We supply spare parts for waterjet cutting pumps, and customers ask us for the outlet check valve that screws into the end of the intensifier. It lets water out to the cutting line on the pressure stroke and stops it coming back on the intake stroke.

1. Volume: 2,000 complete valves a year, in lots of a few hundred.
2. Duty: 4,140 bar (60,000 psi) working pressure, up to 4 l/min, 60 strokes a minute. The valve must nowhere be narrower in section than the bore of the outlet tube, 3.2 mm.
3. It opens at no more than 3 bar above line pressure and shuts by itself with its axis level.
4. Pump side: the sealing head has a threaded hole, 1 7/16-12 UN, 35 mm deep. In its floor is a counterbore 16.2 mm across and 5 mm deep, with a flat lapped floor, a central 3.2 mm delivery hole and the head's own weep hole.
5. Line side: standard coned-and-threaded port for 3/8 in, 60,000 psi tube with collar and gland: 3/4-16 UNF, 13.6 mm of thread, 16.3 mm deep, 60 degree cone with a 6.6 mm mouth. The gland is tightened to 70 N m.
6. The valve may stand out of the head by 40 mm at most. Fitters carry standard inch spanners and torque wrenches up to 250 N m.
7. It runs in clean water without oil and must not rust. A leak at any joint must show outside and must not build up pressure behind a thread.
8. Whatever wears should last 500 hours and be renewable without replacing the rest.
9. We have CNC lathes and mills, grinding, lapping and presswork. Regular suppliers do forging, investment casting, sintering, moulding, heat treatment, plating and springs.

# The design

**What 4,140 bar does to the joints**

The pressure is 414 N/mm², so every millimetre of sealing diameter matters. A joint sealed at 9 mm is pushed apart with 414 × 63.6 mm² = 26 kN; at 10.5 mm it is 36 kN. The fitter's wrench stops at 250 N m, and that torque has to hold these joints shut through a large thread. I therefore keep the sealing rings small.

Line pressure stands behind the closed valve, so the body is loaded almost steadily. The part next to the cylinder sees the full swing on every stroke: 500 hours at 60 strokes a minute is 1.8 million cycles. That part should be small and replaceable.

**Where the valve sits**

The port and its cone take 19.2 mm of length. The valve needs a 26 mm pocket. Both in the part outside the head would take 45 mm, over the 40 mm allowed. I put the pocket inside the threaded length instead, from 36 to 62 mm behind the port face, joined to the port by a 3.2 mm passage. The body is 66 mm long and stands 32 mm out of the head. The 1 7/16-12 thread also leaves a thick wall round the 8 mm pocket.

**A body that stays elastic at the bore**

Even an endlessly thick wall has an equivalent stress of √3 × 414 = 717 MPa at its bore. Annealed 316 yields at a little over 200 MPa, so it is out. With a thread root of about 33.9 mm round an 8 mm pocket the figure is 717 × 18/17 = 760 MPa. 17-4PH stainless, aged to H1025, yields at 1,000 MPa or more and does not need plating against rust.

The pocket's floor is a 60 degree cone, blended with R4 into the wall and R6 into the passage, because a sharp corner there could start a fatigue crack as the pump is switched on and off.

**Coned seat against flat seat**

The poppet shuts on a separate seat, clamped between the body and the floor of the head's counterbore. A flat joint round the 8 mm pocket is the simple choice. To keep 80 kN of clamp under the body's yield of 1,000 MPa it needs 80 mm², a ring out to 12.9 mm. Wetted to its rim, that ring lifts with 54 kN, more than the 50 kN a poorly greased thread gives. It has no reserve between leaking and yielding.

I use a 70 degree cone in a 72 degree taper. The angles differ so that the cone bears first at its small end, 9 mm across. The taper centres the seat and squeezes its bore, which offsets part of the pressure's tension. On the head's side the seat has a narrow flat ring, 3.5 to 10.5 mm across.

**Clamping with one spanner**

I set 220 N m, with anti-seize on the thread and on the seat's face toward the head. At friction 0.10 the levers of pitch, thread and seat face add up to 0.34 + 2.03 + 0.38 = 2.75 mm, so the clamp is 80 kN. At 0.17 it is 50 kN, still 1.9 times the lift at the cone's first 9 mm ring and 1.4 times that at the head.

The thread only carries load. The hexagon's shoulder stays 4 mm off the head, so all the clamp goes through the seat. The hexagon is 1 1/2 in, a standard spanner size just above the 36.5 mm thread, so milling the flats leaves the thread alone. It also lets the fitter hold the body while turning the gland.

**Poppet, lift and opening pressure**

A 6 mm ball would bear on a thin ring. If that ring is 0.2 mm wide, 3.3 kN on 2 mm² is over 1,600 MPa at each closing. A flat-faced poppet seals between the 3.5 mm mouth of the hole and the 5.6 mm circle at the roots of its flutes. There 10.2 kN on 15 mm² is 680 MPa. Poppet and seat are 440C stainless at 56 HRC, with lapped faces.

Lands sliding on the pocket's wall would wear it against the harder poppet, and the wall is renewed only with the whole body. So a renewable guide pin stands in the cone of the pocket's floor, and its 3.75 mm stem guides the poppet's cup with 0.05 mm play. The cup is 7 mm deep, so that the stem reaches the poppet's centre of mass. The floor left above it is 3 mm thick, and the pressure over the seat's mouth bends it with some 170 MPa. Four flats on the stem let water in and out of the cup through 1.1 mm²; the 0.3 mm² of the play alone would brake the poppet.

The poppet's four lands stay 0.5 mm clear of the wall. With pin and poppet tipped by all their play they move 0.3 mm sideways. They only widen the face, so that a tipped poppet touches the seat outside its sealing ring first.

The stem also carries the spring, and its tip stops the poppet after 1 mm. That lift opens π × 3.5 × 1 = 11 mm² round the seat's mouth, against 8 mm² in the tube. The flutes and the gap round the lands pass 16 mm², the space beside the four flats of the pin's head about 15 mm² and its cross holes 12.6 mm². The seat's hole, the pin's bore and the passage are all 3.2 mm.

The spring is bought: stainless, wire 0.5 mm, outside 5.5 mm, free length 9.4 mm, 1.25 N/mm. Fitted at 8 mm it pushes with 1.4 × 1.25 = 1.75 N. Over the 9.6 mm² mouth of the seat this is 1.8 bar.

**Where leaks go**

A leak at either clamped joint of the seat enters the open room round it and leaves by the head's weep hole. A leak at the tube's cone enters the relief behind the port's thread. A 2 mm hole leads from there to a flat of the hexagon, outside the head.

**Making 2,000 a year**

A forging or casting would still need its threads, pocket, cones and flats cut, so its tooling saves little. All four made pieces are turned from bar.

The body is turned from both ends, milled and drilled, then aged. Pocket, floor and cones are ground and the passage honed afterwards, so those faces carry stock. A relief 33 mm across and 4.5 mm wide, about two pitches, gives the threading tool room to run out. Seat and poppet are turned, hardened, ground and lapped, which asks for open flat faces. The poppet's cup is ground after hardening, to fit the stem. The guide pin is turned, its stem is ground, and its cross holes are drilled into milled flats so that the drill starts square. The stem's flats are milled in the same setting.

**Putting it together**

Stand the clean body nose up. Drop in the guide pin head first, slide the spring over its stem, then add the poppet, cup first, and check that it slides. Put anti-seize on the body's thread and on the seat's face toward the head, and lay the seat in the head's counterbore, cone outward. Screw the body in with its axis level and torque it, then fit tube, collar and gland with two spanners. Off the pump the spring lifts the poppet by only 1.4 mm, so 4.6 mm of the stem stays in its cup.

**Check against the brief**

1. Volume: bar work suits lots of some hundreds; the machine hours for 2,000 a year are still to be added up.
2. Pressure: 760 MPa at the pocket against 1,000 MPa yield, by calculation; to be tested. I estimate 880 MPa where the floor blends into the passage, so a proof test at 1.25 times would yield that spot. For such a test the blend or the ageing must change; fatigue from switching, and the cone's wedging of the nose, are still to be calculated. Flow section: met, with 8 mm² as the least, where 4 l/min runs at 8 m/s.
3. Opening: to be tested. The spring alone asks for 1.8 bar, but line pressure also presses on the sealing ring, and the valve opens that easily only if water gets between the lapped faces; dry, they would ask for some 6,500 bar. That film must be worked out before release, and the ring narrowed if it fails. Shutting with the axis level: met, by the spring's 1.75 N against a poppet weighing 0.02 N. Shutting before the flow turns round is to be tested too.
4. Head: met. The seat is 16 mm across in the 16.2 mm counterbore, and the body's nose stops 1 mm short of the hole's floor.
5. Port: met, to the standard sizes; a spanner on the hexagon holds the body against the gland's 70 N m.
6. Room and tools: met, with 32 mm standing out and 220 N m.
7. Rust: to be tested; all pieces are stainless, but hardened 440C resists water least; if it rusts, seat and poppet need another steel. Leak paths: met for the clamped joints, which all have a vent; a leak past the poppet runs back into the cylinder and shows only as a warm body. Tightness itself is to be tested.
8. Renewal: met for seat, poppet, spring and pin, which come out by hand once the body is unscrewed, and the poppet slides on the pin's stem, clear of the pocket's wall. For the body's taper it stays open. The 500 hours are to be tested.

Some weak spots stay open. Without anti-seize, at friction 0.24, the clamp falls to 36 kN and the joint at the head has no reserve, so the fitting instructions must demand it. The body's taper yields locally as it beds in, so water creeping into that band would lift the cone with more than 26 kN, and the taper may need dressing when the seat is renewed, by 0.26 mm of depth at most, to keep 8 mm² at the lift. At the flat joint's 1,000 MPa, 80 kN would spread the band to 13.5 mm and the lifting force to 59 kN, which a later fitting at 50 kN would not hold; unless a contact calculation shows less, cone or clamp must change. At 80 kN the seat presses on the head with 1,040 MPa and may leave a witness ring; the buyer must be asked for the head's yield strength. The seat's bore swings by about 450 MPa each stroke, so it stays a wear part, with its fatigue life to be calculated. Nothing retains the loose pieces off the pump; they need a cap over the nose, which isn't in the model yet.

design.py (build123d, millimetres) builds the pieces and their assembly, and ends with product, the parts list, where each made piece names the folder of its shop programs. Its other words: bodies: what moves as one, the first standing still; joints: a tree, each at 0 in the pose drawn; holds_by: the pair that keeps a setting, or hand, or load; stops: copies that meet at the end of a range; springs: their two ends; order: each copy with the way it comes from, and how far; show: about six seconds of the product at work; stands: false if it is held, hung or bolted down; mounted: what a wall, door or bench holds; comes_out: pulls right out; hosted: borne by the machine named in part_of; part_of: the larger machine; seat: steadied by a rider; yearly: how many are made in a year; spec: the ratings, loads, sizes and flows of such a product.

FILE: design.py
"""Screw-in check valve body of a waterjet intensifier, 4140 bar, with its seat, poppet, spring and guide pin."""
from math import radians, sin, tan

from build123d import *


INCH = 25.4
TAN30 = tan(radians(30))

# Body: z runs from the port face to the nose
BODY_L = 66
HEX_AF = 1.5 * INCH
HEX_L = 28
LAND_D = 43.2  # round lands on the hexagon's corners
FACE_D = 38  # the 30 degree chamfers start here
RELIEF_D = 33
RELIEF_W = 4.5
RELIEF_R = 1.2
MALE_D = 23 / 16 * INCH  # 1 7/16-12 UN 2A (ASME B1.1), into the sealing head
MALE_PITCH = INCH / 12
NOSE_CHAMFER = 1.5

# Port: coned-and-threaded, for 3/8 in 60,000 psi tube with collar and gland
PORT_D = 0.75 * INCH  # 3/4-16 UNF 2B
PORT_PITCH = INCH / 16
PORT_MOUTH_D = 19.4  # countersink, and the relief behind the thread
PORT_THREAD_L = 13.6
PORT_DEPTH = 16.3
CONE_D = 6.6  # mouth of the 60 degree tube seat
PASSAGE_D = 3.2  # also through seat and guide pin
WEEP_D = 2  # from the port's relief to the lower flat

# Valve pocket in the nose; its floor is a 60 degree cone, blended at both ends against fatigue cracks
POCKET_D = 8  # H7, centres the guide pin
POCKET_R = 4  # from the wall into the floor
PASSAGE_R = 6  # from the floor into the passage
TAPER_ANGLE = 72  # included; takes the seat's cone, and leads the poppet in
SEAL_D = 9  # the cone bears here first, and beds in over a band that widens with the clamp

# Seat: the taper centres its cone and squeezes its bore; both end faces are lapped
SEAT_D = 16  # lies in a counterbore of the sealing head, 16.2 x 5
SEAT_L = 10
SEAT_DEPTH = 4  # of its small face in the nose
SEAT_ANGLE = TAPER_ANGLE - 2
SEAT_R = 1  # from the small face into the cone
SEAT_FACE_D = 10.5  # on the sealing head: narrow, so that it is clamped harder than the water presses
SEAT_BEVEL = 1  # along the axis
BORE_EDGE = 0.15  # chamfer at both mouths of the honed bore

# Poppet
POPPET_D = POCKET_D - 1  # lands clear of the wall, even with pin and poppet tipped
POPPET_L = 10
EDGE = 0.3  # round the sealing face
LEAD_L = 1  # lead-in at the cup's end
LEAD_ANGLE = 20
CUP_D = 3.8
CUP_DEPTH = 7  # the stem reaches the poppet's centre of mass
CUP_R = 0.5  # the stem's tip is chamfered to clear it
FLUTES = 4
FLUTE_R = 1.75
FLUTE_ROOT_D = 5.6
LIFT = 1

# Guide pin
HEAD_D = POCKET_D - 0.05
HEAD_AF = 6  # water passes along four flats
HEAD_L = 8
HEAD_END_D = 4.8  # of the cone that centres it on the pocket's floor
STEM_D = CUP_D - 0.05  # guides the poppet
STEM_AF = 3.3  # four flats vent the poppet's cup
CROSS_D = 2
CROSS_Z = 4
HEAD_BORE_L = 5.5

# Spring: 1.75 N shut, so that the valve opens at 1.8 bar; off the pump it lifts the poppet by only 1.4 mm
SPRING_D = 5.5
SPRING_WIRE = 0.5
SPRING_FREE = 9.4
SPRING_RATE = 1.25  # N/mm: 3.5 active coils, closed ends
SPRING_L = 8  # with the valve shut

# Places along the axis
HEX_CHAMFER = (LAND_D - FACE_D) / 2 * TAN30
RAMP_Z = HEX_L + RELIEF_W
MALE_Z = RAMP_Z + (MALE_D - RELIEF_D) / 2 / TAN30
CONE_Z = PORT_DEPTH + (CONE_D - PASSAGE_D) / 2 / TAN30
WEEP_Z = (PORT_THREAD_L + PORT_DEPTH) / 2
SEAT_Z = BODY_L - SEAT_DEPTH
SEAT_SLOPE = tan(radians(SEAT_ANGLE / 2))
SEAL_RISE = SEAT_R * (1 - sin(radians(SEAT_ANGLE / 2)))
SEAT_TIP_D = SEAL_D - 2 * SEAL_RISE * SEAT_SLOPE
SEAT_CONE_L = (SEAT_D - SEAT_TIP_D) / 2 / SEAT_SLOPE
TAPER_SLOPE = tan(radians(TAPER_ANGLE / 2))
TAPER_Z = SEAT_Z + SEAL_RISE - (SEAL_D - POCKET_D) / 2 / TAPER_SLOPE
TAPER_D = POCKET_D + 2 * (BODY_L - TAPER_Z) * TAPER_SLOPE
POPPET_Z = SEAT_Z - POPPET_L
SPRING_Z = POPPET_Z - SPRING_L
PIN_Z = SPRING_Z - HEAD_L
STEM_L = SPRING_L + CUP_DEPTH - LIFT
LEAD_D = POPPET_D - 2 * LEAD_L * tan(radians(LEAD_ANGLE))
FLUTE_CIRCLE_R = FLUTE_ROOT_D / 2 + FLUTE_R

UP = (Align.CENTER, Align.CENTER, Align.MIN)


def floor_rise(d):
    """Height of the pocket's conical floor at diameter d, above the end of the guide pin."""
    return (d - HEAD_END_D) / 2 / TAN30


def section(*points):
    """Half section of a turned shape, from (diameter, z) pairs."""
    return Polygon(*[(d / 2, z) for d, z in points], align=None)


def make_body():
    with BuildPart() as body:
        # Turned outside: head, relief, thread and nose
        with BuildSketch(Plane.XZ) as outside:
            section((0, 0), (FACE_D, 0), (LAND_D, HEX_CHAMFER), (LAND_D, HEX_L - HEX_CHAMFER), (FACE_D, HEX_L),
                    (RELIEF_D, HEX_L), (RELIEF_D, RAMP_Z), (MALE_D, MALE_Z), (MALE_D, BODY_L - NOSE_CHAMFER),
                    (MALE_D - 2 * NOSE_CHAMFER, BODY_L), (0, BODY_L))
            fillet(outside.vertices().sort_by_distance((RELIEF_D / 2, HEX_L))[0], RELIEF_R)
        revolve(axis=Axis.Z)
        # Spanner flats
        with BuildSketch():
            RegularPolygon(HEX_AF / 2, 6, major_radius=False)
        extrude(amount=BODY_L, mode=Mode.INTERSECT)
        # Port with countersink, relief and tube seat
        sink = (PORT_MOUTH_D - PORT_D) / 2
        with BuildSketch(Plane.XZ):
            section((0, 0), (PORT_MOUTH_D, 0), (PORT_D, sink), (PORT_D, PORT_THREAD_L), (PORT_MOUTH_D, PORT_THREAD_L),
                    (PORT_MOUTH_D, PORT_DEPTH), (CONE_D, PORT_DEPTH), (PASSAGE_D, CONE_Z), (0, CONE_Z))
        revolve(axis=Axis.Z, mode=Mode.SUBTRACT)
        # Passage, pocket and seat taper
        throat_z, floor_z = PIN_Z + floor_rise(PASSAGE_D), PIN_Z + floor_rise(POCKET_D)
        with BuildSketch(Plane.XZ) as pocket:
            section((0, PORT_DEPTH), (PASSAGE_D, PORT_DEPTH), (PASSAGE_D, throat_z), (POCKET_D, floor_z),
                    (POCKET_D, TAPER_Z), (TAPER_D, BODY_L), (0, BODY_L))
            fillet(pocket.vertices().sort_by_distance((PASSAGE_D / 2, throat_z))[0], PASSAGE_R)
            fillet(pocket.vertices().sort_by_distance((POCKET_D / 2, floor_z))[0], POCKET_R)
        revolve(axis=Axis.Z, mode=Mode.SUBTRACT)
        # Weep hole
        with Locations(Location((0, 0, WEEP_Z), (-90, 0, 0))):
            Cylinder(WEEP_D / 2, HEX_AF, align=UP, mode=Mode.SUBTRACT)
    return body.part


def make_seat():
    """The small face, on which the poppet shuts, at z = 0."""
    mouth_d = PASSAGE_D + 2 * BORE_EDGE
    with BuildPart() as seat:
        with BuildSketch(Plane.XZ) as outline:
            section((PASSAGE_D, BORE_EDGE), (mouth_d, 0), (SEAT_TIP_D, 0), (SEAT_D, SEAT_CONE_L), (SEAT_D, SEAT_L - SEAT_BEVEL),
                    (SEAT_FACE_D, SEAT_L), (mouth_d, SEAT_L), (PASSAGE_D, SEAT_L - BORE_EDGE))
            fillet(outline.vertices().sort_by_distance((SEAT_TIP_D / 2, 0))[0], SEAT_R)
        revolve(axis=Axis.Z)
    return seat.part


def make_poppet():
    """Cup at z = 0, sealing face at the top."""
    with BuildPart() as poppet:
        with BuildSketch(Plane.XZ):
            section((0, 0), (LEAD_D, 0), (POPPET_D, LEAD_L), (POPPET_D, POPPET_L - EDGE), (POPPET_D - 2 * EDGE, POPPET_L),
                    (0, POPPET_L))
        revolve(axis=Axis.Z)
        Cylinder(CUP_D / 2, CUP_DEPTH, align=UP, mode=Mode.SUBTRACT)
        fillet(poppet.edges().filter_by_position(Axis.Z, CUP_DEPTH, CUP_DEPTH).filter_by(GeomType.CIRCLE), CUP_R)
        with PolarLocations(FLUTE_CIRCLE_R, FLUTES):
            Cylinder(FLUTE_R, POPPET_L, align=UP, mode=Mode.SUBTRACT)
    return poppet.part


def make_guide_pin():
    """Head at z = 0; the stem guides the poppet and carries the spring, and its tip stops the poppet."""
    tip = HEAD_L + STEM_L
    with BuildPart() as pin:
        with BuildSketch(Plane.XZ) as outside:
            section((0, 0), (HEAD_END_D, 0), (HEAD_D, floor_rise(HEAD_D)), (HEAD_D, HEAD_L), (STEM_D, HEAD_L),
                    (STEM_D, tip - CUP_R), (STEM_D - 2 * CUP_R, tip), (0, tip))
            fillet(outside.vertices().sort_by_distance((HEAD_D / 2, floor_rise(HEAD_D)))[0], POCKET_R)
        revolve(axis=Axis.Z)
        Box(HEAD_AF, HEAD_AF, tip, align=UP, mode=Mode.INTERSECT)
        # Flats on the stem, so that water can leave and refill the poppet's cup
        with Locations((0, 0, HEAD_L)):
            with PolarLocations(STEM_AF / 2, 4):
                Box(STEM_D, STEM_D, STEM_L, align=(Align.MIN, Align.CENTER, Align.MIN), mode=Mode.SUBTRACT)
        # Water enters by the cross holes and leaves along the axis
        Cylinder(PASSAGE_D / 2, HEAD_BORE_L, align=UP, mode=Mode.SUBTRACT)
        with Locations((0, 0, CROSS_Z)):
            Cylinder(CROSS_D / 2, HEAD_D, rotation=(90, 0, 0), mode=Mode.SUBTRACT)
            Cylinder(CROSS_D / 2, HEAD_D, rotation=(0, 90, 0), mode=Mode.SUBTRACT)
    return pin.part


def make_spring():
    with BuildPart() as spring:
        with BuildSketch():
            Circle(SPRING_D / 2)
            Circle(SPRING_D / 2 - SPRING_WIRE, mode=Mode.SUBTRACT)
        extrude(amount=SPRING_L)
    return spring.part


def on_axis(z):
    return [0, z, HEX_AF / 2]


def place(z):
    return Location(on_axis(z), (-90, 0, 0))


if __name__ == "__main__":
    assembly = Compound(children=[
        place(0) * make_body(),  # Body-1
        place(PIN_Z) * make_guide_pin(),  # Guide pin-1
        place(SPRING_Z) * make_spring(),  # Spring-1
        place(POPPET_Z) * make_poppet(),  # Poppet-1
        place(SEAT_Z) * make_seat(),  # Seat-1
    ])

NOSE_WAY = [0, 1, 0]
WORKING_BAR = 4140
# 220 N m on the hexagon with anti-seize clamps the seat with 80 to 50 kN (friction 0.10 to 0.17);
# the water lifts the cone with 26 kN, and the face on the sealing head with 36 kN at most
CLAMP_N = 80000
CLOSING_N = 10200  # line pressure on the shut poppet, out to the flutes' roots

product = {
    "name": "Waterjet intensifier check valve body",
    "yearly": 2000,
    "part_of": "waterjet intensifier",
    "pieces": {
        "Body": {"folder": "body", "material": "stainless steel 17-4PH", "finish": "polished stainless steel", "threads": [
            {"male": True, "d": MALE_D, "pitch": MALE_PITCH, "from": [0, 0, BODY_L], "to": [0, 0, MALE_Z]},
            {"male": False, "d": PORT_D, "pitch": PORT_PITCH, "from": [0, 0, 0], "to": [0, 0, PORT_THREAD_L]}]},
        "Guide pin": {"folder": "guide_pin", "material": "stainless steel 17-4PH", "finish": "stainless steel"},
        "Spring": {"bought": f"stainless compression spring, wire {SPRING_WIRE}, outer {SPRING_D}, free length {SPRING_FREE}, {SPRING_RATE} N/mm",
                   "material": "stainless spring steel 301", "finish": "stainless steel", "grams": 0.13},
        "Poppet": {"folder": "poppet", "material": "stainless steel 440C", "finish": "stainless steel"},
        "Seat": {"folder": "seat", "material": "stainless steel 440C", "finish": "stainless steel"},
    },
    # The seat is laid in the sealing head's counterbore first; the body, with pin, spring and poppet loose in its
    # pocket, is screwed into the head over it. The head's own weep hole vents the room round the seat
    "stands": False,
    "mounted": ["Seat-1"],
    # The guide pin is not fixed: the spring keeps it in the cone of the pocket's floor
    "bodies": {"seat": ["Seat-1"], "body": ["Body-1", "Guide pin-1"], "poppet": ["Poppet-1"]},
    "joints": [
        # The body runs in the sealing head's thread: torqued home at 0, and screwed out only for service
        {"name": "unscrew", "type": "screw", "on": "seat", "moves": "body", "at": on_axis(BODY_L), "axis": [0, -1, 0],
         "pitch": MALE_PITCH, "range": [0, 360 * round((BODY_L - MALE_Z) / MALE_PITCH)], "hosted": True, "comes_out": True},
        # Water lifts the poppet and the spring shuts it; it is also free to turn
        {"name": "lift", "type": "slide", "on": "body", "moves": "poppet", "at": on_axis(SEAT_Z), "axis": [0, -1, 0],
         "range": [0, LIFT], "holds_by": "load"}],
    "stops": [{"joint": "unscrew", "at": 0, "between": ["Body-1", "Seat-1"]},
              {"joint": "lift", "at": 0, "between": ["Poppet-1", "Seat-1"]},
              {"joint": "lift", "at": LIFT, "between": ["Poppet-1", "Guide pin-1"]}],
    "springs": [{"copy": "Spring-1", "from": ["body", on_axis(SPRING_Z)], "to": ["poppet", on_axis(POPPET_Z)]}],
    "order": [{"put": ["Body-1"]},
              {"put": ["Guide pin-1"], "from": NOSE_WAY, "travel": 32},
              {"put": ["Spring-1"], "from": NOSE_WAY, "travel": 27},
              {"put": ["Poppet-1"], "from": NOSE_WAY, "travel": 20},
              {"put": ["Seat-1"], "from": NOSE_WAY, "travel": 10}],
    "show": [{"move": {"lift": LIFT}, "seconds": 1}, {"move": {"lift": 0}, "seconds": 1}] * 3,
    "spec": {
        "size": [LAND_D, SEAT_Z + SEAT_L, HEX_AF],
        "grams": 540,
        "mates": [["Body-1", "3/4-16"], ["Body-1", "1 7/16-12"], ["Body-1", "60 degree high-pressure tube cone"],
                  ["Seat-1", "counterbore 16.2 x 5 of the sealing head, with lapped floor and weep hole"]],
        "work": [{"drive": "lift", "by": "fluid", "out": "lift", "travel": LIFT}],
        "loads": [{"in": "Body-1", "bar": WORKING_BAR},
                  {"on": "Seat-1", "newtons": CLAMP_N, "way": [0, -1, 0], "at": on_axis(SEAT_Z + SEAT_L)},
                  {"on": "Poppet-1", "newtons": CLOSING_N, "way": NOSE_WAY, "at": on_axis(POPPET_Z + CUP_DEPTH)}],
        "flows": [{"of": "water", "bar": WORKING_BAR, "in": on_axis(SEAT_Z + SEAT_L - 1), "out": on_axis(CONE_Z + 1),
                   "open": {"lift": LIFT}, "shut": {"lift": 0}, "bore": PASSAGE_D}],
    },
}
